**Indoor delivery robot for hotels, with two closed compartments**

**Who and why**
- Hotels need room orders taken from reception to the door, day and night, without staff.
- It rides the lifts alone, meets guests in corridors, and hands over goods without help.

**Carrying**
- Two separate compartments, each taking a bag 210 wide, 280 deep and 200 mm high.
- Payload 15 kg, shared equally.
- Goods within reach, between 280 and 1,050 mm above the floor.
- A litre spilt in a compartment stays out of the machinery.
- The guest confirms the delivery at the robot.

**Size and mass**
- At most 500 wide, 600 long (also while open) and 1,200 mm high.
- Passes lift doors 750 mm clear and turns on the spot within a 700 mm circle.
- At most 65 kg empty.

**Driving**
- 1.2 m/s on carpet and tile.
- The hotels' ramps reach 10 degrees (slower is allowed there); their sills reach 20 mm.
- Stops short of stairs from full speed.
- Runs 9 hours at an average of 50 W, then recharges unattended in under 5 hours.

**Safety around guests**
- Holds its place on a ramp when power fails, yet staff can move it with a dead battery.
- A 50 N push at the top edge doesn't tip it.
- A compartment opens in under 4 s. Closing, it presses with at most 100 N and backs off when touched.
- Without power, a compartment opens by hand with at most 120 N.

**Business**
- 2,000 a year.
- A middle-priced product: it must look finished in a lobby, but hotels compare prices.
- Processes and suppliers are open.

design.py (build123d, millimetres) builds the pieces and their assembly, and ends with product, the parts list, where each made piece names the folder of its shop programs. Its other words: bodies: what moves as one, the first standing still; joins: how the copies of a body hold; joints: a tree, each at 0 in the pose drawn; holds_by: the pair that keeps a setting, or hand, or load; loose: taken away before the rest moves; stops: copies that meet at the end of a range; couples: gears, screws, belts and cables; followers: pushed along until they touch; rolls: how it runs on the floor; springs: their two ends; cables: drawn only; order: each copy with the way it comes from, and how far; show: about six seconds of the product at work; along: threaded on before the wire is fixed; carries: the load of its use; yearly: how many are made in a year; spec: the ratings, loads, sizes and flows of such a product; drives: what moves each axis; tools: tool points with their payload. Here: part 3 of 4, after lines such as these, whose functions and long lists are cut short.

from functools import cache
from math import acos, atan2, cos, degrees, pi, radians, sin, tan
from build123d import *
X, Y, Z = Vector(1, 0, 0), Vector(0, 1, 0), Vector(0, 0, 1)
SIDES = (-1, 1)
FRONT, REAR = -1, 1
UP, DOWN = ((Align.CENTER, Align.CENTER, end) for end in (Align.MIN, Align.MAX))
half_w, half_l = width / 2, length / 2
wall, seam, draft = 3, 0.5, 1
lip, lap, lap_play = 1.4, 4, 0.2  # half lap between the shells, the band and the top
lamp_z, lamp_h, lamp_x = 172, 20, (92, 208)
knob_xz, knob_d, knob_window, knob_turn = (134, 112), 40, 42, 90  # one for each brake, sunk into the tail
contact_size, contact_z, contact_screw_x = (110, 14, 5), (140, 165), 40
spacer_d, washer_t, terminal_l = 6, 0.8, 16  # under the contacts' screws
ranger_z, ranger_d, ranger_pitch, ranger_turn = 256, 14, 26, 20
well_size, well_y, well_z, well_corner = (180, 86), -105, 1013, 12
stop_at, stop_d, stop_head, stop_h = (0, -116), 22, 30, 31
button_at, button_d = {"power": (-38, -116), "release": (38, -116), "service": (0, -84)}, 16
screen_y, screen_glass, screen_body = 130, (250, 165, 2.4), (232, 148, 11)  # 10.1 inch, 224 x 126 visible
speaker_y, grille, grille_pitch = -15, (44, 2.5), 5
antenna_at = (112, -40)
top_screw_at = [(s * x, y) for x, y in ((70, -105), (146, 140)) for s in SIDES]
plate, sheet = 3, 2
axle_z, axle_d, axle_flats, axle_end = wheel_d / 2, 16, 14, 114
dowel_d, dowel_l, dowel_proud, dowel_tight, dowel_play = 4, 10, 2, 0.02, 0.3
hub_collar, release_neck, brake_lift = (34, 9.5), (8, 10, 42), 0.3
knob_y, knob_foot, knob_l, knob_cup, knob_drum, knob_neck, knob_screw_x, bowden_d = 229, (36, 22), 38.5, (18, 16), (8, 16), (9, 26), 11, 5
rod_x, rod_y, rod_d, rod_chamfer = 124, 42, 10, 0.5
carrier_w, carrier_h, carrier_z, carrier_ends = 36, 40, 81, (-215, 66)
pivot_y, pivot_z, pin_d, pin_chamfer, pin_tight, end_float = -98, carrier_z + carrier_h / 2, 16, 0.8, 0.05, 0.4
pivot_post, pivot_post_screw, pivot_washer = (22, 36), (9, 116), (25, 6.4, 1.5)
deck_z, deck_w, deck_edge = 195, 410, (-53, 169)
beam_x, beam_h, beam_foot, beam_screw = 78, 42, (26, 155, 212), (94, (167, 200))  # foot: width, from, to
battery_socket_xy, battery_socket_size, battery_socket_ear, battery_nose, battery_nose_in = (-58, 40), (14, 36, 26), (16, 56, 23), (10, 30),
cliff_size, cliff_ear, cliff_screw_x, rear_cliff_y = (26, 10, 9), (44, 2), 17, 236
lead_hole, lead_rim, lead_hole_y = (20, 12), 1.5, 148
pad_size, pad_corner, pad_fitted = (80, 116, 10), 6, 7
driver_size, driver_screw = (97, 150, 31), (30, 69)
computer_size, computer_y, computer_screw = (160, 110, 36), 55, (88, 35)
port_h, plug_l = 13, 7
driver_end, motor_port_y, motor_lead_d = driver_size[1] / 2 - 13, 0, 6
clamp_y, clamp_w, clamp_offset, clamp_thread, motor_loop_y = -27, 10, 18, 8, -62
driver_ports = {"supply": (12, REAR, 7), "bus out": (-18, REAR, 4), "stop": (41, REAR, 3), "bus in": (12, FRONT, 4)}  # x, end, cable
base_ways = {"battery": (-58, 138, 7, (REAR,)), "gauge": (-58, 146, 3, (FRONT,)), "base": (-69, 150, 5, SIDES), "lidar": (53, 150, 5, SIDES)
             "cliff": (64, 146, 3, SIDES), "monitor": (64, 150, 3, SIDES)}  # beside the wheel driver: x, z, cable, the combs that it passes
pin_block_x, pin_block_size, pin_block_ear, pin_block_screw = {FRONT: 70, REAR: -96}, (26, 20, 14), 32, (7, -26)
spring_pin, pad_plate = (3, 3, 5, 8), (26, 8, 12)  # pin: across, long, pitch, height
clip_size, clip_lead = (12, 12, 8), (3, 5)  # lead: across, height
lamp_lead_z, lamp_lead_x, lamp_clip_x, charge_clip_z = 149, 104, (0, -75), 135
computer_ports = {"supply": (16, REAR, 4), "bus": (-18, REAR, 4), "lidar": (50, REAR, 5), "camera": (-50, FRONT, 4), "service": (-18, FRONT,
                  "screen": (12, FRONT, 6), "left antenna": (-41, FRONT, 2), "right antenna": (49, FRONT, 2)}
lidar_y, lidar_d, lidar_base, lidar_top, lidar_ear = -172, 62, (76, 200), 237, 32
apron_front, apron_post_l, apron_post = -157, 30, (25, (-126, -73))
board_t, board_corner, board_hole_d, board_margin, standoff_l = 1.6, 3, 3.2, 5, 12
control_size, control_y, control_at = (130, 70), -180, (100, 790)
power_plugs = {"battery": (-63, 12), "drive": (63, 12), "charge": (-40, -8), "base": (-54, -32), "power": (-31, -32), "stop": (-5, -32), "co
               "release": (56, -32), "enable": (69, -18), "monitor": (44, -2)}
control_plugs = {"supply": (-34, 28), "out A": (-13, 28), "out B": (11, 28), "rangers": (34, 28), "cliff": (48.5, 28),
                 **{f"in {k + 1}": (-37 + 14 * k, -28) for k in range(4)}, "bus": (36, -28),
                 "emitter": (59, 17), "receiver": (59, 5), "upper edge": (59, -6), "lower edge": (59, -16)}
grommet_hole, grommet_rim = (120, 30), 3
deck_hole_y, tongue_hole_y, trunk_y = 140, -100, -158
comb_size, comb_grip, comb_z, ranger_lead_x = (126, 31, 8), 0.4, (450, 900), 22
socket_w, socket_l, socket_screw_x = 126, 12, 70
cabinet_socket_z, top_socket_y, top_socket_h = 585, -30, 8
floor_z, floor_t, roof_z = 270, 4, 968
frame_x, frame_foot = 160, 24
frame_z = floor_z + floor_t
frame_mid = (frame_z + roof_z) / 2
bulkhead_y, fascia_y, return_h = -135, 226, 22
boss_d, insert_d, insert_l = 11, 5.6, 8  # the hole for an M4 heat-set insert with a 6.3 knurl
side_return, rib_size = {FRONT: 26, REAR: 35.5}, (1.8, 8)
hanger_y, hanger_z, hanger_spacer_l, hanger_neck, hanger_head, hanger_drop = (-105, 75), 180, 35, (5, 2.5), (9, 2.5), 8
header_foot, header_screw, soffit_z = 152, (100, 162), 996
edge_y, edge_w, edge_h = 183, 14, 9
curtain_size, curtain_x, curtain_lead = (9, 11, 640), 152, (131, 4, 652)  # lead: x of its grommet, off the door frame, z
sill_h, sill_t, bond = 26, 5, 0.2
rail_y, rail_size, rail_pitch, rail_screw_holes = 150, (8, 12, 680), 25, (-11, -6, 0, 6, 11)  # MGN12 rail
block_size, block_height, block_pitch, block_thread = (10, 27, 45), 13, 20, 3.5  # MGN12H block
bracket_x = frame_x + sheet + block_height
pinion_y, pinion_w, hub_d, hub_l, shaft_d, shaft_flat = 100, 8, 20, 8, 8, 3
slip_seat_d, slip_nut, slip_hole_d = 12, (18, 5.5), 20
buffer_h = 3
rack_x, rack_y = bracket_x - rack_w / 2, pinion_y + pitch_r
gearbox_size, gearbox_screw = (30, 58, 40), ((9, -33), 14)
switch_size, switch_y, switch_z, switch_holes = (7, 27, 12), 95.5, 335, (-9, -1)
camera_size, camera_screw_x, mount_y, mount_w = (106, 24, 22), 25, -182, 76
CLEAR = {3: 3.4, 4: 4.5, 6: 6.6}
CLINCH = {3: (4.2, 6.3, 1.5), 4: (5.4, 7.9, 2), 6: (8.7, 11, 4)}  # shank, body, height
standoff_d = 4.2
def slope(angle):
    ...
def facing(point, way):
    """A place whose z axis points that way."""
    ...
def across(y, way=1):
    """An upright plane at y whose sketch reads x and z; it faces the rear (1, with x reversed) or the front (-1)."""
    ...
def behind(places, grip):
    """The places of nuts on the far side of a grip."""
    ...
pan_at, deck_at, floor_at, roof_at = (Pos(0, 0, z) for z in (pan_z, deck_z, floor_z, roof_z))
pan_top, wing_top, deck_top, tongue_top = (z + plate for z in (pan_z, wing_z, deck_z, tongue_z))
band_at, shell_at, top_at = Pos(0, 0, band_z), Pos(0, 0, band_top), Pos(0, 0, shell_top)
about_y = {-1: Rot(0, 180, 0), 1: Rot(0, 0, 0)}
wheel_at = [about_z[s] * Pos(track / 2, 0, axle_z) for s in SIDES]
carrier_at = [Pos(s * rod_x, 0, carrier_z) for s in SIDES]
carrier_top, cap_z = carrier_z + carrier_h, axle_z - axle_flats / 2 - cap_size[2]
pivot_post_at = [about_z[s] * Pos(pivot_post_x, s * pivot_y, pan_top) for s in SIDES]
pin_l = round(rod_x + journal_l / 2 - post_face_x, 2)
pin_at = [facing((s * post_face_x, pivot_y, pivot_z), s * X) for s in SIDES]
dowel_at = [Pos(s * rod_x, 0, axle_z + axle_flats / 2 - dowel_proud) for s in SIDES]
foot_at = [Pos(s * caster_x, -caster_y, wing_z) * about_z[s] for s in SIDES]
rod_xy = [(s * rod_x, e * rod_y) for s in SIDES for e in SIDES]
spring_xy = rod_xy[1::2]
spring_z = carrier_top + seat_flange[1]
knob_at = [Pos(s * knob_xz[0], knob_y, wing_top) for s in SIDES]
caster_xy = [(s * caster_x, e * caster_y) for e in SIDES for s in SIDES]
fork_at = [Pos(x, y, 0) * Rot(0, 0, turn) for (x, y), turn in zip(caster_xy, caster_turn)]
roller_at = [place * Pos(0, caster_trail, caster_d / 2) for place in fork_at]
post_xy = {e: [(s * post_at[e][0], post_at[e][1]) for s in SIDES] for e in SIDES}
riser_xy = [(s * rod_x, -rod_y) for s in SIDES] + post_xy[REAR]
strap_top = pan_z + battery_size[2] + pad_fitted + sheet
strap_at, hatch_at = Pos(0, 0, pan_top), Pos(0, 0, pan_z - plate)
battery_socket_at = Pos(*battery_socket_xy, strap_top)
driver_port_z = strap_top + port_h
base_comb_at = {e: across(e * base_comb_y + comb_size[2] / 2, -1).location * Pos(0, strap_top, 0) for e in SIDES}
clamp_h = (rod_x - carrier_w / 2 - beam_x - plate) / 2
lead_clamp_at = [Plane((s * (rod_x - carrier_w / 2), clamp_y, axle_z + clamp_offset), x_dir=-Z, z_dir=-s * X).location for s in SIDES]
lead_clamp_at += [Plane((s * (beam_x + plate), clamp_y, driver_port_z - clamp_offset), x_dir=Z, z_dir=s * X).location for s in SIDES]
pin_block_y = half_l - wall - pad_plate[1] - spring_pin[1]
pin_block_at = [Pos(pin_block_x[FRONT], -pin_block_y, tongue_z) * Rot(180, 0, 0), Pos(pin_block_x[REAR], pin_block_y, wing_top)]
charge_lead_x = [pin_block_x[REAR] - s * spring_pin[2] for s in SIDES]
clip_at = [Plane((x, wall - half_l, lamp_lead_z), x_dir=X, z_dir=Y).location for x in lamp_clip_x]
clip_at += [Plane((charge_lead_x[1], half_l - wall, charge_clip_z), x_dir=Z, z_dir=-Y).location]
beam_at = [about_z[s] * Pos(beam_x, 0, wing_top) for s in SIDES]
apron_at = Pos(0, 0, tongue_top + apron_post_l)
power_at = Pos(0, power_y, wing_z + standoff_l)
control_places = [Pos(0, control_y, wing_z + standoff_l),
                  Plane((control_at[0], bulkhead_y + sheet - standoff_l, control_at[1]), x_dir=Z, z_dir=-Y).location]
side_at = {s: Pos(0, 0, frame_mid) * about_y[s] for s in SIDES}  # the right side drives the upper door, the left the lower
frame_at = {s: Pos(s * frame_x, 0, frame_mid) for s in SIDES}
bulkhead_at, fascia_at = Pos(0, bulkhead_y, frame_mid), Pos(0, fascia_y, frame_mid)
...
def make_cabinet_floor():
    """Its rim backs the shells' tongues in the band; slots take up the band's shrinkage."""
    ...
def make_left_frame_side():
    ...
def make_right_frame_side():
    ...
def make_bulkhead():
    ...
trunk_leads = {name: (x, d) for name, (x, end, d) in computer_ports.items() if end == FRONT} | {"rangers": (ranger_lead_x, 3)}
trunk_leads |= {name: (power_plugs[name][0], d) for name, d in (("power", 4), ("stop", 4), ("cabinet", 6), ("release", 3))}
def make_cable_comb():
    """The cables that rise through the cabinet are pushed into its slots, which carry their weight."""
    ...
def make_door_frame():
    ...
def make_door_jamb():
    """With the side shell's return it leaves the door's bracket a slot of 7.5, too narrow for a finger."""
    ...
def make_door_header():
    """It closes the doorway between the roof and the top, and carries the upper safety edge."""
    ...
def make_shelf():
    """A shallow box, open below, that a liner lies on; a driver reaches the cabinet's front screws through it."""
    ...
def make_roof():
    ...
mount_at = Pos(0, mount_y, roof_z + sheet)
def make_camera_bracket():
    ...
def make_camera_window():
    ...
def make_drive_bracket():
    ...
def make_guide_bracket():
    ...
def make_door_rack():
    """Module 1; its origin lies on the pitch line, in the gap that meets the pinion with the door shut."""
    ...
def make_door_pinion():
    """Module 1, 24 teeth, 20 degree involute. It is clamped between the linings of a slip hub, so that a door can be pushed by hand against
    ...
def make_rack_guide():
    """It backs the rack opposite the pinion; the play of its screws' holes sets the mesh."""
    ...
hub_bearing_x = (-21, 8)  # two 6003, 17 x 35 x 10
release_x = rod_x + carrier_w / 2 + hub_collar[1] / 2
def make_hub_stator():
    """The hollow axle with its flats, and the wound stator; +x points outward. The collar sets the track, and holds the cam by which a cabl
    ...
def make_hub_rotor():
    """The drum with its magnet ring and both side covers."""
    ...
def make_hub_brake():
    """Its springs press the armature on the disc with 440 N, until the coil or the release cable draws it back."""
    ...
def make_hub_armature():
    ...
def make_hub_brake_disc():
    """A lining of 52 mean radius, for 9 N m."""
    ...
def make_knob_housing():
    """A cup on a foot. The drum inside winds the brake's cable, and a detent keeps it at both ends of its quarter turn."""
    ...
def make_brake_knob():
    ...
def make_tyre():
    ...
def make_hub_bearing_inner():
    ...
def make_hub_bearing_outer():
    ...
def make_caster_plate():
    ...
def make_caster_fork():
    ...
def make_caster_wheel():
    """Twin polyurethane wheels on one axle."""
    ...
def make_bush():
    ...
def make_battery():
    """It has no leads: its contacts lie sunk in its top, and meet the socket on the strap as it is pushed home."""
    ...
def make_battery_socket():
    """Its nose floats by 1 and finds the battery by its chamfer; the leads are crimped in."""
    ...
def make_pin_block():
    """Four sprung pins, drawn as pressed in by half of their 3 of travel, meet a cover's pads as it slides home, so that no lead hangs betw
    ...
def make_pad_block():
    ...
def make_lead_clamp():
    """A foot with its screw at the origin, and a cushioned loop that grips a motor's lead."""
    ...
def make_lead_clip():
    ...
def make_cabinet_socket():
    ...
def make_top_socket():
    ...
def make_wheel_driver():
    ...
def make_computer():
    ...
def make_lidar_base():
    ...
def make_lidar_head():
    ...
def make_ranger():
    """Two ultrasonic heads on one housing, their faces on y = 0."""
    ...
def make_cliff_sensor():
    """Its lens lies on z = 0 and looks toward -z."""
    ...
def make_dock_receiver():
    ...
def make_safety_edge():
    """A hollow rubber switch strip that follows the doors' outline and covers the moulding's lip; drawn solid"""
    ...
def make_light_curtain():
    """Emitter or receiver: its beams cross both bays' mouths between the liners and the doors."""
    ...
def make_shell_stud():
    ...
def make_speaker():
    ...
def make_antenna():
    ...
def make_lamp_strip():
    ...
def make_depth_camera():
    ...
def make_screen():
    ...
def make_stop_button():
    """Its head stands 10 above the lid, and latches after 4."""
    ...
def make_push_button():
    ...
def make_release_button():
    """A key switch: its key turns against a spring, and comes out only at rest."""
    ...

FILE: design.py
def make_service_port():
    with BuildPart() as port:
        add(make_push_button())
        Box(8.9, 3.2, 14, mode=Mode.SUBTRACT)  # USB-C
    return port.part


def panel_nut(d):
    with BuildPart() as nut:
        with BuildSketch():
            RegularPolygon(d / 2 + 2, 6, major_radius=False)
            Circle(d / 2, mode=Mode.SUBTRACT)
        extrude(amount=3)
    return nut.part


def make_well_plug():
    return turned([(0, -6), (6.7, -6), (6.86, 0), (0, 0.4)])  # its ribs, 14.4 across, are drawn as one squeezed cone


def grommet(t, hole=grommet_hole, rim=grommet_rim):
    with BuildPart() as rubber:
        for z, h, more in ((-2, 2, 2 * rim), (0, t, 0), (t, 2, 2 * rim)):
            with BuildSketch(Plane.XY.offset(z)):
                SlotOverall(hole[0] + more, hole[1] + more)
                SlotOverall(hole[0] - 4, hole[1] - 4, mode=Mode.SUBTRACT)
            extrude(amount=h)
    return rubber.part


def make_rail():
    with BuildPart() as rail:
        Box(*rail_size, align=(Align.MIN, Align.CENTER, Align.CENTER))
        with Locations(*[(6, e * rail_size[1] / 2, 0) for e in SIDES]):
            Box(2, 2, rail_size[2], mode=Mode.SUBTRACT)
        with Locations(*[facing((rail_size[0], 0, k * rail_pitch), X) for k in range(-13, 14)]):
            CounterBoreHole(1.75, 3, 4.5, rail_size[0])
    return rail.part


def make_rail_block():
    with BuildPart() as slider:
        with Locations((block_height, 0, 0)):
            Box(*block_size, align=(Align.MAX, Align.CENTER, Align.CENTER))
        Box(rail_size[0] + 0.05, rail_size[1] + 0.1, block_size[2], align=(Align.MIN, Align.CENTER, Align.CENTER), mode=Mode.SUBTRACT)
        with Locations(*[(6, e * (rail_size[1] / 2 + 0.05), 0) for e in SIDES]):
            Box(1.9, 1.9, block_size[2])
        with Locations(*[facing((block_height, y - rail_y, z), X) for y, z in block_holes]):
            Hole(3 / 2, block_thread)
    return slider.part


def make_gearmotor():
    """Worm gearbox, motor and encoder; the mounting face lies on x = 0."""
    with BuildPart() as motor:
        extrude(rounded(Plane.YZ, *gearbox_size[1:], 5, (-12, 0)), amount=-gearbox_size[0])
        with Locations(facing((-17, -41, 0), -Y)):
            Cylinder(15.5, 57, align=UP)
            Cylinder(13, 70, align=UP)
        with Locations(facing((0, 0, 0), X)):
            Hole(shaft_d / 2 + 0.03, 24)
        with Locations(*[facing((0, y, z), X) for y, z in gearbox_holes]):
            Hole(4 / 2, 8)
    return motor.part


def make_gearmotor_shaft():
    out = rack_x + pinion_w / 2 + hub_l - frame_x
    with BuildPart() as shaft:
        add(turned([(-24, 0), (out, 0), (out, shaft_d / 2 - 0.5), (out - 0.5, shaft_d / 2 - 0.005), (-24, shaft_d / 2 - 0.005)], Axis.X))
        with Locations((out, -shaft_flat, 0)):
            Box(14, 2, shaft_d, align=(Align.MAX, Align.MAX, Align.CENTER), mode=Mode.SUBTRACT)
    return shaft.part


def make_slip_hub():
    """The pinion's seat, and a flange with its lining; a set screw bears on the shaft's flat."""
    top, seat_r, bore_r = pinion_w + hub_l, slip_seat_d / 2, shaft_d / 2
    with BuildPart() as slip:
        add(turned([(bore_r, -slip_nut[1]), (seat_r, -slip_nut[1]), (seat_r, -1), (seat_r - 0.02, -1), (seat_r - 0.02, pinion_w), (hub_d / 2, pinion_w), (hub_d / 2, top), (bore_r, top)]))
        with Locations(facing((-hub_d / 2, 0, pinion_w + hub_l / 2), -X)):
            Hole(4 / 2, hub_d / 2)
    return slip.part


def make_slip_nut():
    """The second lining, its keyed plate, a disc spring and the nut that sets them to 1 N m, which is 83 N at the door; drawn as one"""
    r, h, seat_r = slip_nut[0] / 2, slip_nut[1], slip_seat_d / 2
    with BuildPart() as nut:
        add(turned([(seat_r, -h), (r, -h), (r, -3), (seat_r + 1, -3), (r, -2), (r, 0), (seat_r, 0)]))
        with Locations(*[(s * r, 0, -h) for s in SIDES]):
            Box(2, 2 * r, h - 3, align=UP, mode=Mode.SUBTRACT)
    return nut.part


def make_end_switch():
    with BuildPart() as switch:
        Box(*switch_size, align=(Align.MIN, Align.CENTER, Align.CENTER))
        with Locations(*[facing((0, y, 0), X) for y in switch_holes]):
            Hole(CLEAR[3] / 2, switch_size[0])
    return switch.part


def hexagon_spacer(d, across_flats, height):
    with BuildPart() as pillar:
        with BuildSketch():
            RegularPolygon(across_flats / 2, 6, major_radius=False)
        extrude(amount=height)
        Cylinder(d / 2, 6, align=DOWN)
        with Locations((0, 0, height)):
            Hole(d / 2, 8)
    return pillar.part


def make_apron_post():
    return hexagon_spacer(3, 5.5, apron_post_l)


def make_shell_spacer():
    return hexagon_spacer(4, 7, hanger_spacer_l)


def make_ring_terminal():
    with BuildPart() as terminal:
        with BuildSketch():
            Circle(4.5)
            Rectangle(terminal_l, 4, align=(Align.MIN, Align.CENTER))
            Circle(4.3 / 2, mode=Mode.SUBTRACT)
        extrude(amount=washer_t)
        with Locations(facing((terminal_l, 0, 2.6), X)):
            Cylinder(2.5, 8, align=DOWN)
    return terminal.part


def make_buffer():
    return turned([(0, 0), (0, -buffer_h), (4.2, -buffer_h), (5, 0)])


def make_dowel():
    return turned([(0, 0), (dowel_d / 2 - 0.3, 0), (dowel_d / 2, 0.6), (dowel_d / 2, dowel_l - 0.6), (dowel_d / 2 - 0.3, dowel_l), (0, dowel_l)])


def make_set_screw():
    with BuildPart() as screw:
        add(turned([(0, 0), (0, -5), (1.55, -5), (2, -4.5), (2, 0)]))
        with BuildSketch():
            RegularPolygon(1, 6, major_radius=False)
        extrude(amount=-2, mode=Mode.SUBTRACT)
    return screw.part


HEADS = {("ISO7380", 3): (5.7, 1.65, 2), ("ISO7380", 4): (7.6, 2.2, 2.5), ("ISO7380", 6): (10.5, 3.3, 4), ("ISO4762", 3): (5.5, 3, 2.5), ("ISO4762", 6): (10, 6, 5),
         ("TAPPING", 2.9): (5.5, 2.4, 2)}  # across, high, key


@cache
def screw(name):
    standard, size = name.split()
    d, l = (float(n) for n in size.lstrip("M").split("x"))
    head, h, key = HEADS[standard, d]
    tip = [(0.1 * d, -l), (d / 2, 0.8 * d - l)] if standard == "TAPPING" else [(0.39 * d, -l), (d / 2, 0.11 * d - l)]
    with BuildPart() as bolt:
        with BuildSketch(Plane.XZ):
            with BuildLine():
                shoulder, crown = {"ISO4762": (0.9, 0.45), "ISO7380": (0.15, 0.21), "TAPPING": (0.5, 0.33)}[standard]
                Polyline((crown * head, h), (0, h), (0, -l), *tip, (d / 2, 0), (head / 2, 0), (head / 2, shoulder * h))
                RadiusArc((head / 2, shoulder * h), (crown * head, h), -0.6 * head)
            make_face()
        revolve(axis=Axis.Z)
        with BuildSketch(Plane.XY.offset(h)):
            RegularPolygon(key / 2, 6, major_radius=False)
        extrude(amount=-0.55 * h, mode=Mode.SUBTRACT)
    return bolt.part


@cache
def clinch_nut(d):
    shank, body, h = CLINCH[d]
    return turned([(d / 2, -0.9), (shank / 2, -0.9), (shank / 2, 0), (body / 2, 0), (body / 2, h), (d / 2, h)])


def make_insert():
    """As melted in: its knurl, 6.3 across, lies in the boss's wall and is left out"""
    return turned([(2, -insert_l), (insert_d / 2, -insert_l), (insert_d / 2, 0), (2, 0)])

# ---- Fasteners by what they hold: size and places; nuts and inserts also name the pieces that they are set in
# Every machine screw, stud and set screw has a locking patch, which the standard's name leaves out
SCREWS = {
    "Caster screw": ("ISO7380 M6x12", caster_screws),
    "Long caster screw": ("ISO4762 M6x45", long_caster_screws),
    "Caster foot screw": ("ISO4762 M6x35", caster_foot_screws),
    "Post screw": ("ISO7380 M6x16", post_web_screws + post_foot_screws),
    "Pivot screw": ("ISO7380 M6x12", pivot_screws),
    "Cliff screw": ("ISO7380 M3x8", cliff_screws),
    "Rod screw": ("ISO7380 M6x16", rod_screws),
    "Deck screw": ("ISO7380 M6x16", deck_screws),
    "Riser screw": ("ISO7380 M6x16", riser_screws),
    "Clamp screw": ("ISO4762 M6x25", clamp_screws),
    "Beam screw": ("ISO7380 M6x12", beam_screws),
    "Strap screw": ("ISO7380 M4x8", strap_screws),
    "Hatch screw": ("ISO7380 M4x10", hatch_screws),
    "Battery screw": ("ISO7380 M4x8", battery_screws),
    "Knob screw": ("ISO7380 M4x8", knob_screws),
    "Cable screw": ("ISO7380 M4x8", lead_clamp_screws),
    "Connector screw": ("ISO7380 M3x8", pin_block_screws + battery_socket_screws),
    "Apron screw": ("ISO7380 M3x8", apron_screws),
    "Driver screw": ("ISO7380 M4x8", driver_screws),
    "Computer screw": ("ISO7380 M4x8", computer_screws),
    "Lidar screw": ("ISO7380 M3x8", lidar_screws),
    "Board screw": ("ISO7380 M3x6", board_screws),
    "Front cover screw": ("ISO7380 M4x10", flank_screws + neck_screws[FRONT]),
    "Rear cover screw": ("ISO7380 M4x10", neck_screws[REAR] + tail_screws),
    "Contact screw": ("ISO7380 M4x8", contact_screws),
    "Band screw": ("ISO7380 M4x10", band_screws),
    "Foot screw": ("ISO7380 M4x10", foot_screws),
    "Bulkhead screw": ("ISO7380 M4x8", bulkhead_screws),
    "Door frame screw": ("ISO7380 M4x8", fascia_screws),
    "Shelf screw": ("ISO7380 M4x8", shelf_screws),
    "Roof screw": ("ISO7380 M4x8", roof_screws),
    "Liner screw": ("ISO7380 M4x8", liner_screws),
    "Rail screw": ("ISO4762 M3x8", rail_screws),
    "Block screw": ("ISO7380 M3x6", block_screws),
    "Rack screw": ("ISO7380 M4x10", rack_screws),
    "Door screw": ("ISO7380 M4x10", door_screws["upper"] + door_screws["lower"]),
    "Gearmotor screw": ("ISO7380 M4x8", motor_screws),
    "Guide screw": ("TAPPING 2.9x9.5", guide_screws),
    "Switch screw": ("ISO7380 M3x12", switch_screws),
    "Jamb screw": ("ISO7380 M3x6", jamb_screws),
    "Header screw": ("ISO7380 M4x8", header_screws),
    "Socket screw": ("ISO7380 M3x8", socket_screws),
    "Shell screw": ("ISO7380 M4x8", front_screws),
    "Top screw": ("ISO7380 M4x8", top_screws),
    "Camera screw": ("ISO7380 M3x6", camera_screws),
    "Bracket screw": ("ISO7380 M4x8", mount_screws),
}


def by_side(count):
    return ["Left frame side-1"] * count + ["Right frame side-1"] * count


INSERT = f"knurled heat-set insert M4 x {insert_l}, 6.3 across, for a {insert_d} hole"
NUTS = {
    "Post nut": ("CLINCH M6", post_nuts + behind(beam_screws, 2 * plate), ["Chassis pan-1"] * 12),
    "Pan nut": ("CLINCH M4", behind(strap_screws, sheet + plate) + behind(hatch_screws, 2 * plate) + behind(flank_screws[::2], flank_grip) + behind(tail_screws, wall + plate),
                ["Chassis pan-1"] * 12),
    "Cliff nut": ("CLINCH M3", behind(cliff_screws, cliff_ear[1] + plate), ["Chassis pan-1"] * 4),
    "Deck nut": ("CLINCH M4", behind(computer_screws, sheet + plate) + behind(flank_screws[1::2], flank_grip) + behind(neck_screws[FRONT] + neck_screws[REAR], wall + plate), ["Deck-1"] * 10),
    "Tongue nut": ("CLINCH M3", behind(lidar_screws, 2 * plate) + behind(apron_posts, plate), ["Deck-1"] * 8),
    "Strap nut": ("CLINCH M4", behind(driver_screws, plate + sheet), ["Battery strap-1"] * 4),
    "Beam nut": ("CLINCH M4", behind(lead_clamp_screws[2:], sheet + plate), ["Chassis beam-1", "Chassis beam-2"]),
    "Connector nut": ("CLINCH M3", behind(pin_block_screws, 2 * plate) + behind(battery_socket_screws, plate + sheet), ["Deck-1"] * 2 + ["Chassis pan-1"] * 2 + ["Battery strap-1"] * 2),
    "Floor nut": ("CLINCH M4", behind(foot_screws, sheet + floor_t), ["Cabinet floor-1"] * 6),
    "Bulkhead nut": ("CLINCH M4", behind(bulkhead_screws, 2 * sheet) + behind(liner_screws, wall + sheet), ["Bulkhead-1"] * 14),
    "Door frame nut": ("CLINCH M4", behind(fascia_screws, 2 * sheet), ["Door frame-1"] * 6),
    "Shelf nut": ("CLINCH M4", behind(shelf_screws, 2 * sheet), ["Shelf-1"] * 4 + ["Shelf-2"] * 4),
    "Frame nut": ("CLINCH M4", behind(roof_screws, 2 * sheet), by_side(3)),
    "Rail nut": ("CLINCH M3", behind(rail_screws, 3.5 + sheet), by_side(5)),
    "Switch nut": ("CLINCH M3", behind(switch_screws, switch_size[0] + sheet), by_side(4)[::-1]),
    "Roof nut": ("CLINCH M4", behind(top_screws, wall + sheet) + behind(mount_screws + header_screws, 2 * sheet), ["Roof-1"] * 8),
    "Jamb nut": ("CLINCH M3", behind(jamb_screws, 2 * sheet), by_side(3)),
    "Socket nut": ("CLINCH M3", behind(socket_screws, plate + sheet), ["Bulkhead-1"] * 2 + ["Roof-1"] * 2),
    "Standoff": (f"STANDOFF M3x{standoff_l}", standoffs, ["Chassis pan-1"] * 8 + ["Bulkhead-1"] * 4),
    "Band insert": (INSERT, [place * Pos(0, 0, -floor_t) for place in band_screws], ["Sensor band-1"] * 6),
    "Door insert": (INSERT, [place * Pos(0, 0, -plate) for place in SCREWS["Door screw"][1]], ["Upper door-1"] * 4 + ["Lower door-1"] * 4),
    "Shell insert": (INSERT, hanger_spacers + [place * Pos(0, 0, -sheet) for place in front_screws], ["Side shell-1"] * 4 + ["Side shell-2"] * 4 + ["Front shell-1"] * 2),
}


def screws(name):
    size, places = SCREWS[name]
    return [place * screw(size) for place in places]


def nuts(name):
    size, places, _ = NUTS[name]
    part = make_insert() if size == INSERT else clinch_nut(int(size[-1])) if size.startswith("CLINCH") else tube(standoff_d, 3, standoff_l)
    return [place * part for place in places]


def copies(part, places):
    return [place * part for place in places]


under_top = top_face.offset(-wall).location
lamp_at = [Pos(0, 0, lamp_z) * about_y[s] for s in SIDES]
bush_at = [facing((s * rod_x + e * carrier_w / 2, pivot_y, pivot_z), e * X) for s in SIDES for e in SIDES]
hub_bearing_at = [place * Pos(x, 0, 0) for place in wheel_at for x in hub_bearing_x]
rail_at = [side_at[s] * Pos(frame_out, rail_y, 0) for s in SIDES]
slider_at = [bracket_at[door][s] * Pos(-block_height, rail_y, 0) for door in DOORS for s in SIDES]
button_places = {name: Pos(*xy, well_z) for name, xy in button_at.items()}
stop_place = Pos(*stop_at, well_z)
plug_at = [Pos(x, y, z - 0.5) for (x, y), z in zip(top_screw_at, well_mouth_z)]

if __name__ == "__main__":
    assembly = Compound(children=[
        pan_at * make_chassis_pan(),  # Chassis pan-1
        *copies(make_chassis_beam(), beam_at),  # Chassis beam
        deck_at * make_deck(),  # Deck-1
        *copies(make_short_post(), [Pos(x, y, wing_top) for x, y in post_xy[FRONT]]),  # Short post
        *copies(make_long_post(), [Pos(x, y, wing_top) for x, y in post_xy[REAR]]),  # Long post
        *copies(make_riser(), [Pos(x, y, deck_top) for x, y in riser_xy]),  # Riser
        *copies(make_guide_rod(), [Pos(x, y, pan_top) for x, y in rod_xy]),  # Guide rod
        *copies(make_droop_sleeve(), [Pos(x, y, pan_top) for x, y in spring_xy]),  # Droop sleeve
        *copies(make_bump_sleeve(), [Pos(x, y, deck_z - bump_sleeve_l) for x, y in spring_xy]),  # Bump sleeve
        *copies(make_suspension_spring(), [Pos(x, y, spring_z) for x, y in spring_xy]),  # Suspension spring
        *copies(make_spring_seat(), [Pos(x, y, carrier_top) for x, y in spring_xy]),  # Spring seat
        *copies(make_seat_stop(), [Pos(x, y, pan_top) for x, y in spring_xy]),  # Seat stop
        *copies(make_pivot_post(), pivot_post_at),  # Pivot post
        *copies(make_pivot_pin(), pin_at),  # Pivot pin
        *copies(tube(*pivot_washer), [place * Pos(0, 0, pin_l) for place in pin_at]),  # Pivot washer
        *copies(make_wheel_carrier(), carrier_at),  # Wheel carrier
        *copies(make_caster_foot(), foot_at),  # Caster foot
        *copies(make_clamp_cap(), [place * Pos(0, 0, cap_z - carrier_z) for place in carrier_at]),  # Clamp cap
        *copies(make_bush(), bush_at),  # Bush
        *copies(make_dowel(), dowel_at),  # Axle dowel
        *copies(make_hub_stator(), wheel_at),  # Hub stator
        *copies(make_hub_rotor(), wheel_at),  # Hub rotor
        *copies(make_hub_brake(), wheel_at),  # Hub brake
        *copies(make_hub_armature(), wheel_at),  # Hub armature
        *copies(make_hub_brake_disc(), wheel_at),  # Hub brake disc
        *copies(make_tyre(), wheel_at),  # Tyre
        *copies(make_hub_bearing_inner(), hub_bearing_at),  # Hub inner ring
        *copies(make_hub_bearing_outer(), hub_bearing_at),  # Hub outer ring
        *copies(make_knob_housing(), knob_at),  # Knob housing
        *copies(make_brake_knob(), knob_at),  # Brake knob
        *copies(make_lead_clamp(), lead_clamp_at),  # Cable clamp
        *copies(make_caster_plate(), [Pos(x, y, 0) for x, y in caster_xy]),  # Caster plate
        *copies(make_caster_fork(), fork_at),  # Caster fork
        *copies(make_caster_wheel(), roller_at),  # Caster wheel
        pan_at * make_battery(),  # Battery-1
        hatch_at * make_battery_hatch(),  # Battery hatch-1
        Pos(0, 0, strap_top - sheet - pad_size[2]) * make_battery_pad(),  # Battery pad-1
        strap_at * make_battery_strap(),  # Battery strap-1
        battery_socket_at * make_battery_socket(),  # Battery socket-1
        base_comb_at[FRONT] * make_front_comb(),  # Front comb-1
        base_comb_at[REAR] * make_rear_comb(),  # Rear comb-1
        Pos(0, 0, strap_top) * make_wheel_driver(),  # Wheel driver-1
        Pos(0, computer_y, deck_top) * make_computer(),  # Computer-1
        power_at * make_power_board(),  # Power board-1
        *copies(make_control_board(), control_places),  # Control board
        Pos(0, lidar_y, tongue_top) * make_lidar_base(),  # Lidar base-1
        Pos(0, lidar_y, lidar_base[1]) * make_lidar_head(),  # Lidar head-1
        *copies(make_apron_post(), apron_posts),  # Apron post
        apron_at * make_lidar_apron(),  # Lidar apron-1
        *copies(grommet(plate), grommet_at[plate]),  # Deck grommet
        grommet_at[floor_t][0] * grommet(floor_t),  # Floor grommet-1
        *copies(grommet(sheet), grommet_at[sheet]),  # Frame grommet
        lead_grommet_at * grommet(plate, lead_hole, lead_rim),  # Lead grommet-1
        *copies(grommet(sheet, lead_hole, lead_rim), guard_grommet_at),  # Guard grommet
        *copies(make_pin_block(), pin_block_at),  # Pin block
        *copies(make_pad_block(), pin_block_at),  # Pad block
        *copies(make_lead_clip(), clip_at),  # Cable clip
        Location() * make_front_cover(),  # Front cover-1
        Location() * make_rear_cover(),  # Rear cover-1
        *copies(make_lamp_lens(), lamp_at),  # Lamp lens
        *copies(make_lamp_strip(), lamp_at),  # Lamp strip
        *copies(make_cliff_sensor(), cliff_at),  # Cliff sensor
        *copies(make_charging_contact(), [across(half_l).location * Pos(0, z, 0) for z in contact_z]),  # Charging contact
        *copies(tube(spacer_d, 4.2, wall), [place * Pos(0, 0, -wall) for place in contact_holes]),  # Contact spacer
        *copies(make_ring_terminal(), contact_holes[::2]),  # Ring terminal
        *copies(tube(9, 4.3, washer_t), contact_holes[1::2]),  # Contact washer
        band_at * make_sensor_band(),  # Sensor band-1
        *copies(make_ranger(), ranger_at),  # Ranger
        receiver_at * make_dock_receiver(),  # Dock receiver-1
        floor_at * make_cabinet_floor(),  # Cabinet floor-1
        frame_at[-1] * make_left_frame_side(),  # Left frame side-1
        frame_at[1] * make_right_frame_side(),  # Right frame side-1
        bulkhead_at * make_bulkhead(),  # Bulkhead-1
        *copies(make_cable_comb(), [Pos(0, bulkhead_y, z) for z in comb_z]),  # Cable comb
        fascia_at * make_door_frame(),  # Door frame-1
        *copies(make_door_jamb(), jamb_at),  # Door jamb
        header_at * make_door_header(),  # Door header-1
        *copies(make_safety_edge(), edge_at),  # Safety edge
        *copies(make_light_curtain(), curtain_at),  # Light curtain
        cabinet_socket_at * make_cabinet_socket(),  # Cabinet socket-1
        top_socket_at * make_top_socket(),  # Top socket-1
        *copies(make_shelf(), shelf_at),  # Shelf
        roof_at * make_roof(),  # Roof-1
        *copies(make_bay_liner(), bay_at),  # Bay liner
        *copies(make_bay_sill(), sill_at),  # Bay sill
        *copies(make_spill_tray(), tray_at),  # Spill tray
        *copies(make_rail(), rail_at),  # Rail
        *copies(make_rail_block(), slider_at),  # Rail block
        *copies(make_drive_bracket(), [bracket_at[door][s] for door, s in DOORS.items()]),  # Drive bracket
        *copies(make_guide_bracket(), [bracket_at[door][-s] for door, s in DOORS.items()]),  # Guide bracket
        *copies(make_door_rack(), [side_at[s] * Pos(rack_x, rack_y, 0) for s in DOORS.values()]),  # Door rack
        *copies(make_door_pinion(), pinion_at),  # Door pinion
        *copies(make_slip_hub(), pinion_at),  # Slip hub
        *copies(make_slip_nut(), pinion_at),  # Slip nut
        *copies(make_set_screw(), set_screws),  # Set screw
        *copies(make_gearmotor(), motor_at),  # Gearmotor
        *copies(make_gearmotor_shaft(), motor_at),  # Gearmotor shaft
        *copies(make_rack_guide(), guide_at),  # Rack guide
        *copies(make_end_switch(), switch_at),  # End switch
        *copies(make_buffer(), buffer_at),  # Buffer
        door_at["upper"] * make_upper_door(),  # Upper door-1
        door_at["lower"] * make_lower_door(),  # Lower door-1
        bow_at["upper"] * make_upper_door_bow(),  # Upper door bow-1
        bow_at["lower"] * make_lower_door_bow(),  # Lower door bow-1
        shell_at * make_front_shell(),  # Front shell-1
        *copies(make_side_shell(), side_shell_at),  # Side shell
        *copies(make_shell_spacer(), hanger_spacers),  # Shell spacer
        *copies(make_shell_stud(), hangers),  # Shell stud
        window_plane.location * make_camera_window(),  # Camera window-1
        camera_plane.location * make_depth_camera(),  # Depth camera-1
        mount_at * make_camera_bracket(),  # Camera bracket-1
        top_at * make_top(),  # Top-1
        top_face.location * Pos(0, screen_y, 0) * make_screen(),  # Touch screen-1
        under_top * Pos(0, speaker_y, 0) * Rot(180, 0, 0) * make_speaker(),  # Speaker-1
        *copies(make_antenna(), [under_top * Pos(s * antenna_at[0], antenna_at[1], -1) for s in SIDES]),  # Antenna
        stop_place * make_stop_button(),  # Stop button-1
        stop_place * Pos(0, 0, -wall - 3) * panel_nut(stop_d),  # Stop button nut-1
        button_places["power"] * make_push_button(),  # Power button-1
        button_places["release"] * make_release_button(),  # Release button-1
        button_places["service"] * make_service_port(),  # Service port-1
        *copies(panel_nut(button_d), [place * Pos(0, 0, -wall - 3) for place in button_places.values()]),  # Panel nut
        Pos(0, well_y, well_z) * make_button_lid(),  # Button lid-1
        *copies(make_well_plug(), plug_at),  # Well plug
        *screws("Caster screw"),  # Caster screw
        *screws("Long caster screw"),  # Long caster screw
        *screws("Caster foot screw"),  # Caster foot screw
        *screws("Post screw"),  # Post screw
        *screws("Pivot screw"),  # Pivot screw
        *screws("Cliff screw"),  # Cliff screw
        *screws("Rod screw"),  # Rod screw
        *screws("Deck screw"),  # Deck screw
        *screws("Riser screw"),  # Riser screw
        *screws("Clamp screw"),  # Clamp screw
        *screws("Beam screw"),  # Beam screw
        *screws("Strap screw"),  # Strap screw
        *screws("Hatch screw"),  # Hatch screw
        *screws("Battery screw"),  # Battery screw
        *screws("Knob screw"),  # Knob screw
        *screws("Cable screw"),  # Cable screw
        *screws("Connector screw"),  # Connector screw
        *screws("Apron screw"),  # Apron screw
        *screws("Driver screw"),  # Driver screw
        *screws("Computer screw"),  # Computer screw
        *screws("Lidar screw"),  # Lidar screw
        *screws("Board screw"),  # Board screw
        *screws("Front cover screw"),  # Front cover screw
        *screws("Rear cover screw"),  # Rear cover screw
        *screws("Contact screw"),  # Contact screw
        *screws("Band screw"),  # Band screw
        *screws("Foot screw"),  # Foot screw
        *screws("Bulkhead screw"),  # Bulkhead screw
        *screws("Door frame screw"),  # Door frame screw
        *screws("Shelf screw"),  # Shelf screw
        *screws("Roof screw"),  # Roof screw
        *screws("Liner screw"),  # Liner screw
        *screws("Rail screw"),  # Rail screw
        *screws("Block screw"),  # Block screw
        *screws("Rack screw"),  # Rack screw
        *screws("Door screw"),  # Door screw
        *screws("Gearmotor screw"),  # Gearmotor screw
        *screws("Guide screw"),  # Guide screw
        *screws("Switch screw"),  # Switch screw
        *screws("Jamb screw"),  # Jamb screw
        *screws("Header screw"),  # Header screw
        *screws("Socket screw"),  # Socket screw
        *screws("Shell screw"),  # Shell screw
        *screws("Top screw"),  # Top screw
        *screws("Camera screw"),  # Camera screw
        *screws("Bracket screw"),  # Bracket screw
        *nuts("Post nut"),  # Post nut
        *nuts("Pan nut"),  # Pan nut
        *nuts("Deck nut"),  # Deck nut
        *nuts("Tongue nut"),  # Tongue nut
        *nuts("Strap nut"),  # Strap nut
        *nuts("Beam nut"),  # Beam nut
        *nuts("Connector nut"),  # Connector nut
        *nuts("Floor nut"),  # Floor nut
        *nuts("Bulkhead nut"),  # Bulkhead nut
        *nuts("Door frame nut"),  # Door frame nut
        *nuts("Shelf nut"),  # Shelf nut
        *nuts("Frame nut"),  # Frame nut
        *nuts("Rail nut"),  # Rail nut
        *nuts("Switch nut"),  # Switch nut
        *nuts("Roof nut"),  # Roof nut
        *nuts("Cliff nut"),  # Cliff nut
        *nuts("Jamb nut"),  # Jamb nut
        *nuts("Socket nut"),  # Socket nut
        *nuts("Standoff"),  # Standoff
        *nuts("Band insert"),  # Band insert
        *nuts("Door insert"),  # Door insert
        *nuts("Shell insert"),  # Shell insert
    ])


# ---- Harness
def lead(d, *corners, finish="black rubber", body="frame", bend=3.3):
    """A cable along straight runs on one body; bend is the radius at its corners, in diameters."""
    corners = [Vector(*point) for point in corners]
    ways = [(b - a).normalized() for a, b in zip(corners, corners[1:])]
    stations = [(corners[0], ways[0])]
    for point, before, after in zip(corners[1:], ways, ways[1:]):
        reach = bend * d * slope(before.get_angle(after) / 2)
        stations += [(point - before * reach, before), (point + after * reach, after)]
    stations.append((corners[-1], ways[-1]))
    return {"d": d, "finish": finish, "through": [[body, list(point), list(way)] for point, way in stations]}


def flexing(*runs):
    """One cable of runs on different bodies, which bends freely between them."""
    return {**runs[0], "through": [station for run in runs for station in run["through"]]}


def socket(board_at, xy, out):
    """A plug on a board, and the point to which its cable runs straight out of it."""
    return [(board_at * Pos(*xy, board_t + z)).position for z in (0, out)]


def on(place, *points):
    return [(place * Pos(*point)).position for point in points]


def power_plug(name, out=45):
    return socket(power_at, power_plugs[name], out)


def base_plug(name, out=32):
    return socket(control_places[0], control_plugs[name], out)


def cabinet_plug(name, out=32):
    return socket(control_places[1], control_plugs[name], out)


band_run, port_z = 257, deck_top + port_h
roof_run, over_roof, loop_y = roof_z + sheet + top_socket_h, 1005, 100

def to_driver(name, run):
    x, end, _ = driver_ports[name]
    return [(x, end * (driver_end + run), driver_port_z), (x, end * driver_end, driver_port_z)]


def beside_driver(name, *ys):
    x, z, _, _ = base_ways[name]
    return [(x, y, z) for y in ys]


def wheel_lead(s, side):
    """Out of the hollow axle to a clamp on the rocker, in a free loop to a clamp on the beam, and over the beam to the driver."""
    x, y, middle = s * (beam_x + plate + clamp_h), clamp_y - clamp_w / 2, (axle_z + driver_port_z) / 2
    return flexing(lead(motor_lead_d, (s * axle_end, 0, axle_z), (x, 0, axle_z), (x, y, axle_z), body=f"{side} carrier"),
                   {"through": [["frame", [x, motor_loop_y, middle], list(Z)]]},
                   lead(motor_lead_d, (x, y, driver_port_z), (x, motor_port_y, driver_port_z), (s * driver_size[0] / 2, motor_port_y, driver_port_z)))


def release_cable(s, side):
    """A Bowden cable from the cam in the hub's collar, inward over the rocker and past the spring, to the knob's drum in the tail.
    The cam turns the cable's 6 mm of pull into the armature's lift."""
    x, z, knob_x, neck_top = s * 96, 160, s * knob_xz[0], axle_z + release_neck[2]
    return flexing(lead(bowden_d, (s * release_x, 0, neck_top), (s * release_x, 0, neck_top + 1), body=f"{side} armature"),
                   lead(bowden_d, (s * release_x, 0, neck_top + 5), (s * release_x, 0, z), (x, 0, z), (x, 30, z), body=f"{side} carrier", bend=5),
                   lead(bowden_d, (s * 104, 165, z + 10), (knob_x, knob_y, z + 10), (knob_x, knob_y, knob_xz[1] + 2 * knob_drum[0]), bend=5),
                   {"through": [[f"{side} knob", [knob_x, knob_y, knob_xz[1] + knob_drum[0] / 2], list(-Z)]]})


def from_base(name):
    """From the power board through the deck, or from the computer's front, along the band to the foot of the cabinet's front."""
    x, _ = trunk_leads[name]
    if name in computer_ports:
        return [(x, computer_y - computer_size[1] / 2, port_z), (x, -30, port_z), (x, -30, band_run), (x, trunk_y, band_run)]
    return [*power_plug(name), (x, deck_hole_y, 172), (x, deck_hole_y, band_run), (x, trunk_y, band_run)]


def to_cabinet(name, *beyond, below=None, **look):
    """Two leads that meet at the cabinet's socket."""
    x, d = trunk_leads[name]
    lower, upper = ((x, trunk_y, cabinet_socket_z + e * socket_l / 2) for e in SIDES)
    return [lead(d, *(below or from_base(name)), lower, **look), lead(d, upper, *beyond, **look)]


def to_top(name, *beyond, turn=loop_y, **look):
    """Three leads that meet at both sockets; the last lies in a loop on the roof, so that the top lifts off by 200."""
    x, d = trunk_leads[name]
    front, rear = ((x, top_socket_y + e * socket_l / 2, roof_run) for e in SIDES)
    return [*to_cabinet(name, (x, trunk_y, roof_run), front, **look), lead(d, rear, (x, turn, roof_run), *beyond, **look)]


def back_over_roof(x, y, into):
    """The upper run of a loop, and its turn into the side of a button."""
    return [(x, loop_y, over_roof), (x, y, over_roof - 8), (into, y, over_roof - 8)]


def to_computer(name):
    x = computer_ports[name][0]
    return [(x, deck_hole_y, 168), (x, deck_hole_y, port_z), (x, computer_y + computer_size[1] / 2, port_z)]


def switch_lead(k):
    start, ahead = on(switch_at[k], (switch_size[0] / 2, -switch_size[1] / 2, 0), (switch_size[0] / 2, -275 - 5 * k, 0))
    return lead(3, start, ahead, *cabinet_plug(f"in {k + 1}", 40 + 5 * k)[::-1])


def motor_lead(k, x, plug, out):
    start, ahead = on(motor_at[k], (-17, -111, 0), (-17, -150 - 15 * k, 0))
    return lead(4, start, ahead, (x, -95, frame_mid), (x, bulkhead_y - 12 - out, frame_mid), *cabinet_plug(plug, out)[::-1])


def band_lead(a, b, *corners):
    return lead(3, *on(a, (12, 18, 0), (12, 33, 0)), *corners, *on(b, (-12, 33, 0), (-12, 18, 0)))


def guard_lead(*corners, plug, out):
    return lead(3, *corners, *cabinet_plug(plug, out)[::-1])


def curtain_bar_lead(s, x, plug, out):
    """From a bar's inner side, between two beams, through the grommets in the door frame and the bulkhead."""
    hole_x, y, z = s * curtain_lead[0], fascia_y + curtain_lead[1], curtain_lead[2]
    return guard_lead((s * (curtain_x - curtain_size[0] / 2), y, z), (hole_x, y, z), (hole_x, 150, z), (x, -60, z), (x, -105, frame_mid), (x, -147 - out, frame_mid), plug=plug, out=out)


def edge_lead(z, plug, out):
    """From a safety edge's inner face through the bracket's slot to the front."""
    y, slot, run = edge_y + 5, bracket_x + plate / 2, half_w - side_return[FRONT] - 5
    return guard_lead((half_w - edge_w - 0.5, y, z), (slot, y, z), (slot, rail_y + 15, z), (run, 130, z), (run, -200, z), plug=plug, out=out)


# Rails. Battery, 25.2 V 25 Ah, through its socket and the 30 A fuse:
#   drive rail, 25.2 V, 16 A rated and 30 A peak, through the relay -> wheel driver -> both hub motors (phases, encoder and brake in one lead);
#   logic rail, 25.2 V, 5 A fuse, through the power button -> both control boards' converters;
#   run rail, 25.2 V, 2 A, from the logic rail through the stop button -> the relay's coil, the precharge resistor and all four bridges;
#   release rail, 25.2 V, 1.5 A, from ahead of the power button through the release button -> both brakes, the doors' bridges and their board's converter;
#   12 V, 3 A, from the power board's converter -> computer -> lidar, depth camera, screen and speaker;
#   5 V, 1 A, and 3.3 V on each control board -> end switches, door guards, rangers, dock receiver, cliff sensors and encoders;
#   charge, 29.4 V, 5 A, from the two contacts through the rear pin block, a fuse and two diodes.
# Cabinet control board: both door gearmotors (bridges limited to 0.64 A, encoders), four end switches, five rangers and the dock receiver on RS485,
#   and a socket each for the two safety edges and the curtain's emitter and receiver. Comparators watch each edge's 8.2 k end resistor; a pressed, shorted or
#   broken edge, or a dark receiver, bars the bridges' closing inputs without the controller, which then backs the door off. Both doors come down on the lower
#   edge, the upper one as it opens: pressed or shorted, that edge bars both on their way down, and leaves them free to rise. The controller darkens the emitter
#   before each closing, to prove the receiver.
# Base control board: both lamps (its bridges, through the front pin block), the inertial unit, the battery's gauge and thermistor and the front cliff sensor's
#   64 zones on RS485, the drive rail's and the dock's volts (inputs 1 and 2), the relay's transistor (3) and the rear cliff sensor (4). It closes the relay once
#   82 ohm has charged the wheel driver, and refuses to start again if the drive rail stayed up while the stop was pressed.
#   It holds the speed to 0.5 m/s on slopes over 3 degrees, and stops the wheels on a jolt or when their current rises against an obstacle.
# CAN runs from the cabinet's board through the power board to the base's, on to the wheel driver, and ends at the computer.
# One contact of the stop button cuts the run rail, and so the relay and the doors; the other cuts the wheel driver's torque-off input.
# The wheel driver holds both brakes off. Without it their springs hold 2 x 9 N m, which is 209 N against 122 N, loaded, on a 10 degree ramp.
# While the release button's key is held turned the robot can be pushed, even switched off, and a door that was stopped on its way opens again.
# With no power at all, the two knobs in the tail free the brakes by a socket key, and the doors slip by hand. At each start the driver pulls against the brakes, to prove them on.
# A lead of several cores is drawn as one cable, and its plug's pins are left out
battery_front, battery_rear = (battery_socket_xy[1] + e * battery_socket_size[1] / 2 for e in SIDES)
cover_run, comb_run = half_l - wall - clip_lead[1], 105
monitor_fork = (10, -186, 134)
cables = [
    lead(7, *beside_driver("battery", battery_rear, comb_run), (-62, 150, 158), *power_plug("battery", 59)[::-1], finish="red rubber"),
    lead(3, *beside_driver("gauge", battery_front, -comb_run), *base_plug("rangers", 50)[::-1], finish="grey rubber"),
    lead(7, *power_plug("drive", 50), *to_driver("supply", 50), finish="red rubber"),
    lead(3, *power_plug("enable", 36), *to_driver("stop", 40)),
    *[cable(s, side) for cable in (wheel_lead, release_cable) for s, side in zip(SIDES, ("left", "right"))],
    # The covers' leads are clipped to the covers, and end at their pad blocks
    *[cable for s, terminal, x, z, colour in zip(SIDES, contact_holes[::2], charge_lead_x, contact_z, ("black rubber", "red rubber")) for cable in (
        lead(3, *on(terminal, (terminal_l, 0, 2.6)), (x, cover_run, z), (x, cover_run, wing_top + pin_block_size[2]), finish=colour),
        lead(3, (x, pin_block_y - 10, wing_top + pin_block_size[2]), (x, pin_block_y - 10, 138 + 3 * s), (-44 + 2.5 * s, pin_block_y - 10, 138 + 3 * s),
             *socket(power_at, (power_plugs["charge"][0] + 2.5 * s, power_plugs["charge"][1]), 39 + 3 * s)[::-1], finish=colour))],
    *[cable for s, plug in zip(SIDES, ("out A", "out B")) for cable in (
        lead(3, (pin_block_x[FRONT] + s * pad_plate[0] / 2, -cover_run, lamp_lead_z), (s * lamp_lead_x, -cover_run, lamp_lead_z), (s * lamp_lead_x, -cover_run, lamp_z)),
        lead(3, *on(pin_block_at[0], *[(s * spring_pin[2], -10, pin_block_size[2] + out) for out in (0, 22)]), (pin_block_x[FRONT] + 5 * s, control_y + 5 * s, 125), *base_plug(plug, 26)[::-1]))],
    lead(4, *power_plug("computer"), *to_computer("supply")),
    lead(5, *power_plug("base", 36), *beside_driver("base", comb_run + 15, -comb_run), *base_plug("supply", 40)[::-1]),
    lead(3, *power_plug("monitor", 60), (70, 160, 158), *beside_driver("monitor", comb_run, -comb_run - 30), monitor_fork, *base_plug("in 1", 33)[::-1]),
    *[lead(2, monitor_fork, *base_plug(plug, 33)[::-1]) for plug in ("in 2", "in 3")],
    lead(4, *base_plug("bus", 32), *to_driver("bus in", 48), finish="grey rubber"),
    lead(4, *to_driver("bus out", 53)[::-1], *to_computer("bus"), finish="grey rubber"),
    lead(5, (0, lidar_y + lidar_base[0] / 2, 185), (0, tongue_hole_y - 4, 185), (base_ways["lidar"][0], tongue_hole_y - 4, 185), *beside_driver("lidar", tongue_hole_y - 4, comb_run),
         *to_computer("lidar"), finish="grey rubber"),
    lead(3, *on(cliff_at[0], (0, -cliff_size[1] / 2, 3.5), (0, -28, 3.5)), (40, -222, 134), *base_plug("cliff", 34)[::-1], finish="grey rubber"),
    lead(3, *on(cliff_at[1], (0, -cliff_size[1] / 2, 3.5), (0, -20, 3.5)), (0, 185, 70), (0, lead_hole_y, 70), (0, lead_hole_y, 115), (64, 130, 120),
         *beside_driver("cliff", comb_run, -comb_run), (40, -150, 147), *base_plug("in 4", 48)[::-1]),
    band_lead(ranger_at[4], ranger_at[0], (-170, 170, ranger_z), (-170, -170, ranger_z)),
    band_lead(ranger_at[0], ranger_at[1]),
    band_lead(ranger_at[1], ranger_at[2]),
    band_lead(ranger_at[2], ranger_at[3], (170, -170, ranger_z), (170, 170, ranger_z)),
    band_lead(ranger_at[3], receiver_at),
    *to_cabinet("rangers", (ranger_lead_x, trunk_y, 740), *cabinet_plug("rangers")[::-1],
                below=[*on(receiver_at, (12, 18, 0), (12, 65, 0)), *[(ranger_lead_x, y, band_run) for y in (170, trunk_y)]]),
    *to_cabinet("cabinet", (trunk_leads["cabinet"][0], trunk_y, 660), (60, -190, 700), *cabinet_plug("supply", 45)[::-1]),
    *to_cabinet("camera", (trunk_leads["camera"][0], trunk_y, 820), (-78, -211, 900), (-78, -211, 962), *on(camera_plane.location, (-78, 0, 14), (-camera_size[0] / 2, 0, 14)), finish="grey rubber"),
    motor_lead(0, 46, "out A", 60),
    motor_lead(1, 30, "out B", 50),
    *[switch_lead(k) for k in range(4)],
    curtain_bar_lead(-1, -24, "emitter", 72),
    curtain_bar_lead(1, 4, "receiver", 66),
    edge_lead(frame_z + 5, "lower edge", 62),
    edge_lead(soffit_z - 5, "upper edge", 54),
    *to_top("stop", *back_over_roof(24, stop_at[1], stop_at[0] + stop_d / 2 - 1)),
    *to_top("power", *back_over_roof(-59, button_at["power"][1] + 2, button_at["power"][0] - button_d / 2 + 1)),
    *to_top("release", *back_over_roof(58, button_at["release"][1], button_at["release"][0] + button_d / 2 - 1)),
    *to_top("service", *back_over_roof(-22, button_at["service"][1], button_at["service"][0] - button_d / 2 + 1), finish="grey rubber"),
    *to_top("screen", (90, 135, roof_run), (90, 0, 992), (44, 0, 1008), *on(top_face.location, (44, 36, -9), (44, screen_y - screen_body[1] / 2, -9)), turn=135, finish="grey rubber"),
    lead(2.5, *on(top_face.location, (-10, speaker_y + 18, -9), (-10, screen_y - screen_body[1] / 2, -9))),
    *[cable for s, side in zip(SIDES, ("left", "right"))
      for cable in to_top(f"{side} antenna", (s * antenna_at[0], loop_y, 990), *on(under_top, (s * antenna_at[0], -72, -22), (s * antenna_at[0], -72, -1)))],
]


# ---- Order of assembly
def named(name, *numbers):
    return [f"{name}-{k}" for k in numbers]


def span(name, first, last):
    return named(name, *range(first, last + 1))


def put(names, way=Z, travel=60):
    return {"put": [names] if isinstance(names, str) else names, "from": list(way), "travel": travel}


def group(name, first, *steps):
    return {"group": name, "steps": [{"put": [first]}, *steps]}


def along_axes(name, places, numbers, travel):
    """Steps that bring copies in along their own axes, those of one direction together."""
    ways = {}
    for k in numbers:
        ways.setdefault(tuple(round(v, 5) for v in Plane(places[k - 1]).z_dir), []).append(f"{name}-{k}")
    return [put(names, way, travel) for way, names in ways.items()]


def drive_in(name, *numbers):
    places = SCREWS[name][1]
    return along_axes(name, places, numbers or range(1, len(places) + 1), 25)


def set_nuts(holder):
    return [step for name, (_, places, holders) in NUTS.items() for step in along_axes(name, places, [k + 1 for k, h in enumerate(holders) if h == holder], 15)]


def hub(k):
    return {"carrier": [f"Hub stator-{k}", f"Hub brake-{k}", *span("Hub inner ring", 2 * k - 1, 2 * k)], "armature": [f"Hub armature-{k}"],
            "wheel": [f"Hub rotor-{k}", f"Hub brake disc-{k}", f"Tyre-{k}", *span("Hub outer ring", 2 * k - 1, 2 * k)]}


def caster(k):
    return put([f"Caster {part}-{k}" for part in ("plate", "fork", "wheel")], -Z, 100)


def beam(k, s):
    return [group(f"post {k}", f"Pivot post-{k}", put(f"Pivot pin-{k}", s * X)),
            group(f"beam {k}", f"Chassis beam-{k}", *set_nuts(f"Chassis beam-{k}"), put(f"Cable clamp-{k + 2}", s * X), *drive_in("Cable screw", k + 2),
                  put(f"@post {k}", s * X), *drive_in("Post screw", 2 * k - 1, 2 * k)), put(f"@beam {k}", Z, 130)]


def carrier(k, s):
    pair = (2 * k - 1, 2 * k)
    return [group(f"carrier {k}", f"Wheel carrier-{k}", *along_axes("Bush", bush_at, pair, 20), put(f"Axle dowel-{k}", -Z, 30),
                  put(f"Cable clamp-{k}", -s * X), *drive_in("Cable screw", k), put(f"Caster foot-{k}", -Z), *drive_in("Caster foot screw", *pair),
                  caster(k), *drive_in("Long caster screw", *pair), *drive_in("Caster screw", *[8 + n for n in pair])),
            put(f"@carrier {k}", s * X, 130), put(f"Pivot washer-{k}", s * X), *drive_in("Pivot screw", k)]


def wheel(k):
    return [put(sum(hub(k).values(), []), -Z, 160), put(f"Clamp cap-{k}", -Z), *drive_in("Clamp screw", *range(4 * k - 3, 4 * k + 1))]


def upright(s, holder):
    """One side of the frame with its rail and drive: k counts the doors, n the sides."""
    k, n, out = (1 if s > 0 else 2), (2 if s > 0 else 1), s * X
    return group(holder, f"{holder}-1", *set_nuts(f"{holder}-1"), *along_axes("Buffer", [place * Rot(180, 0, 0) for place in buffer_at], (2 * k - 1, 2 * k), 15),
                 put([f"Rail-{n}", *named("Rail block", n, n + 2)], out), *drive_in("Rail screw", *range(5 * n - 4, 5 * n + 1)),
                 put([f"Gearmotor-{k}", f"Gearmotor shaft-{k}"], -out), *drive_in("Gearmotor screw", *range(4 * k - 3, 4 * k + 1)),
                 put(f"@pinion {k}", out), put(f"Set screw-{k}", -Y, 20), put(f"Rack guide-{k}", out), *drive_in("Guide screw", 2 * k - 1, 2 * k),
                 put(span("End switch", 2 * k - 1, 2 * k), out), *drive_in("Switch screw", *range(4 * k - 3, 4 * k + 1)),
                 put(f"Door jamb-{n}", out), *drive_in("Jamb screw", *range(3 * n - 2, 3 * n + 1)))


def pinion(k, s):
    return group(f"pinion {k}", f"Slip hub-{k}", put(f"Door pinion-{k}", -s * X), put(f"Slip nut-{k}", -s * X))


def door_gear(k, s):
    return [group(f"rack {k}", f"Drive bracket-{k}", put(f"Door rack-{k}", -s * X), *drive_in("Rack screw", 2 * k - 1, 2 * k)),
            put(f"@rack {k}", s * X), put(f"Guide bracket-{k}", -s * X)]


def side_shell(k, s):
    return [group(f"side shell {k}", f"Side shell-{k}", *set_nuts(f"Side shell-{k}"), *[put(span(name, 4 * k - 3, 4 * k), -s * X, 20) for name in ("Shell spacer", "Shell stud")]),
            {"put": [f"@side shell {k}"], "path": [[0, 0, hanger_drop], [s * 70, 0, 0]]}]


def sheet_part(holder, *steps):
    return group(holder, f"{holder}-1", *set_nuts(f"{holder}-1"), *steps)


lift = lap + 1
order = [
    {"put": ["Chassis pan-1"]}, *set_nuts("Chassis pan-1"),
    put("Lead grommet-1"), *[put(f"Cliff sensor-{k}", -Plane(place).z_dir, 30) for k, place in enumerate(cliff_at, 1)], *drive_in("Cliff screw"),
    *[put([f"Knob housing-{k}", f"Brake knob-{k}"]) for k in (1, 2)], *drive_in("Knob screw"), put("Pin block-2"), *drive_in("Connector screw", 3, 4),
    caster(3), caster(4), *drive_in("Caster screw", *range(1, 9)),
    *beam(1, -1), *beam(2, 1), *drive_in("Beam screw"), *drive_in("Post screw", *range(5, 9)), put(span("Short post", 1, 2) + span("Long post", 1, 2)),
    put(span("Droop sleeve", 1, 2)), *carrier(1, -1), *carrier(2, 1), put(span("Seat stop", 1, 2), Z, 100), put(span("Guide rod", 1, 4), Z, 100), *drive_in("Rod screw"),
    put(span("Spring seat", 1, 2), Z, 90), put(span("Suspension spring", 1, 2), Z, 90), put(span("Bump sleeve", 1, 2)),
    sheet_part("Battery strap", put("Battery pad-1", -Z, 100), put("Battery socket-1"), *drive_in("Connector screw", 5, 6), put(["Front comb-1", "Rear comb-1"])),
    put("@Battery strap", Z, 170), *drive_in("Strap screw"),
    put("Wheel driver-1", Z, 90), *drive_in("Driver screw"), put(["Power board-1", "Control board-1"], Z, 110), *drive_in("Board screw", *range(1, 9)),
    sheet_part("Deck", put(span("Deck grommet", 1, 2)), put("Pin block-1", -Z), *drive_in("Connector screw", 1, 2)), put("@Deck"), *drive_in("Deck screw"), put(span("Riser", 1, 4)),
    put("Computer-1", Z, 90), *drive_in("Computer screw"), put(["Lidar base-1", "Lidar head-1"], Z, 110), *drive_in("Lidar screw"),
    put(span("Apron post", 1, 4), Z, 80), put("Lidar apron-1"), *drive_in("Apron screw"), *wheel(1), *wheel(2),
    sheet_part("Cabinet floor", put("Floor grommet-1")),
    sheet_part("Sensor band", *[{"put": [copy], "path": [list(Plane(place).y_dir * 12), [0, 0, 40]]} for copy, place in zip([*span("Ranger", 1, 5), "Dock receiver-1"], [*ranger_at, receiver_at])],
               put("@Cabinet floor"), *drive_in("Band screw")),
    put("@Sensor band"), *drive_in("Riser screw"), put("Safety edge-1"),
    pinion(1, 1), pinion(2, -1), upright(-1, "Left frame side"), put("@Left frame side"), upright(1, "Right frame side"), put("@Right frame side"), *drive_in("Foot screw"),
    sheet_part("Bulkhead", put("Frame grommet-2", -Y), put(["Control board-2", "Cabinet socket-1", *span("Cable comb", 1, 2)], -Y), *drive_in("Board screw", *range(9, 13)),
               *drive_in("Socket screw", 1, 2)),
    put("@Bulkhead", -Y, 40), *drive_in("Bulkhead screw"),
    *[step for k in (1, 2) for step in (group(f"shelf {k}", f"Shelf-{k}", *set_nuts(f"Shelf-{k}")), put(f"@shelf {k}", Y, 380))], *drive_in("Shelf screw"),
    sheet_part("Door frame", put(span("Guard grommet", 1, 2), Y), put(span("Light curtain", 1, 2), Y)), put("@Door frame", Y), *drive_in("Door frame screw"),
    sheet_part("Roof", put(["Frame grommet-1", "Top socket-1"]), *drive_in("Socket screw", 3, 4)), put("@Roof"), *drive_in("Roof screw"),
    sheet_part("Door header", put("Safety edge-2", -Z)), put("@Door header"), *drive_in("Header screw"),
    *[step for k in (1, 2) for step in (group(f"bay {k}", f"Bay liner-{k}", put(f"Bay sill-{k}", Y)), put(f"@bay {k}", Y, 400))], *drive_in("Liner screw"),
    {"put": span("Spill tray", 1, 2), "path": [[0, 0, sill_h + 4], [0, 380, 0]]},
    *door_gear(1, 1), *door_gear(2, -1), *drive_in("Block screw"),
    sheet_part("Lower door", put("Lower door bow-1", -Y, 80)), put("@Lower door", Y, 100), *drive_in("Door screw", 5, 6, 7, 8),
    sheet_part("Upper door", put("Upper door bow-1", -Y, 80)), put("@Upper door", Y, 100), *drive_in("Door screw", 1, 2, 3, 4),
    *side_shell(1, -1), *side_shell(2, 1),
    sheet_part("Front shell", put("Camera window-1", window_plane.z_dir)), {"put": ["@Front shell"], "path": [[0, 0, lift], [0, -110, 0]]}, *drive_in("Shell screw"),
    sheet_part("Camera bracket", put("Depth camera-1", -camera_plane.z_dir), *drive_in("Camera screw")), put("@Camera bracket", camera_plane.z_dir), *drive_in("Bracket screw"),
    sheet_part("Top", put("Touch screen-1", top_face.z_dir), put(["Speaker-1", *span("Antenna", 1, 2)], -Z), put(["Stop button-1", "Power button-1", "Release button-1", "Service port-1"]),
               put(["Stop button nut-1", *span("Panel nut", 1, 3)], -Z)),
    put("@Top", Z, 80), *drive_in("Top screw"), put(span("Well plug", 1, 4)), put("Button lid-1"),
    sheet_part("Battery", put("Battery hatch-1", -Z), *drive_in("Battery screw")), put("@Battery", -Z, 100), *drive_in("Hatch screw"),
    sheet_part("Front cover", put(span("Lamp lens", 1, 2), Y), put(span("Lamp strip", 1, 2), Y), put(["Pad block-1", *span("Cable clip", 1, 2)], Y)),
    put("@Front cover", -Y, 320), *drive_in("Front cover screw"),
    sheet_part("Rear cover", put(span("Charging contact", 1, 2), Y), put(span("Contact spacer", 1, 4), -Y), put(span("Ring terminal", 1, 2) + span("Contact washer", 1, 2), -Y), *drive_in("Contact screw"),
               put(["Pad block-2", "Cable clip-3"], -Y)),
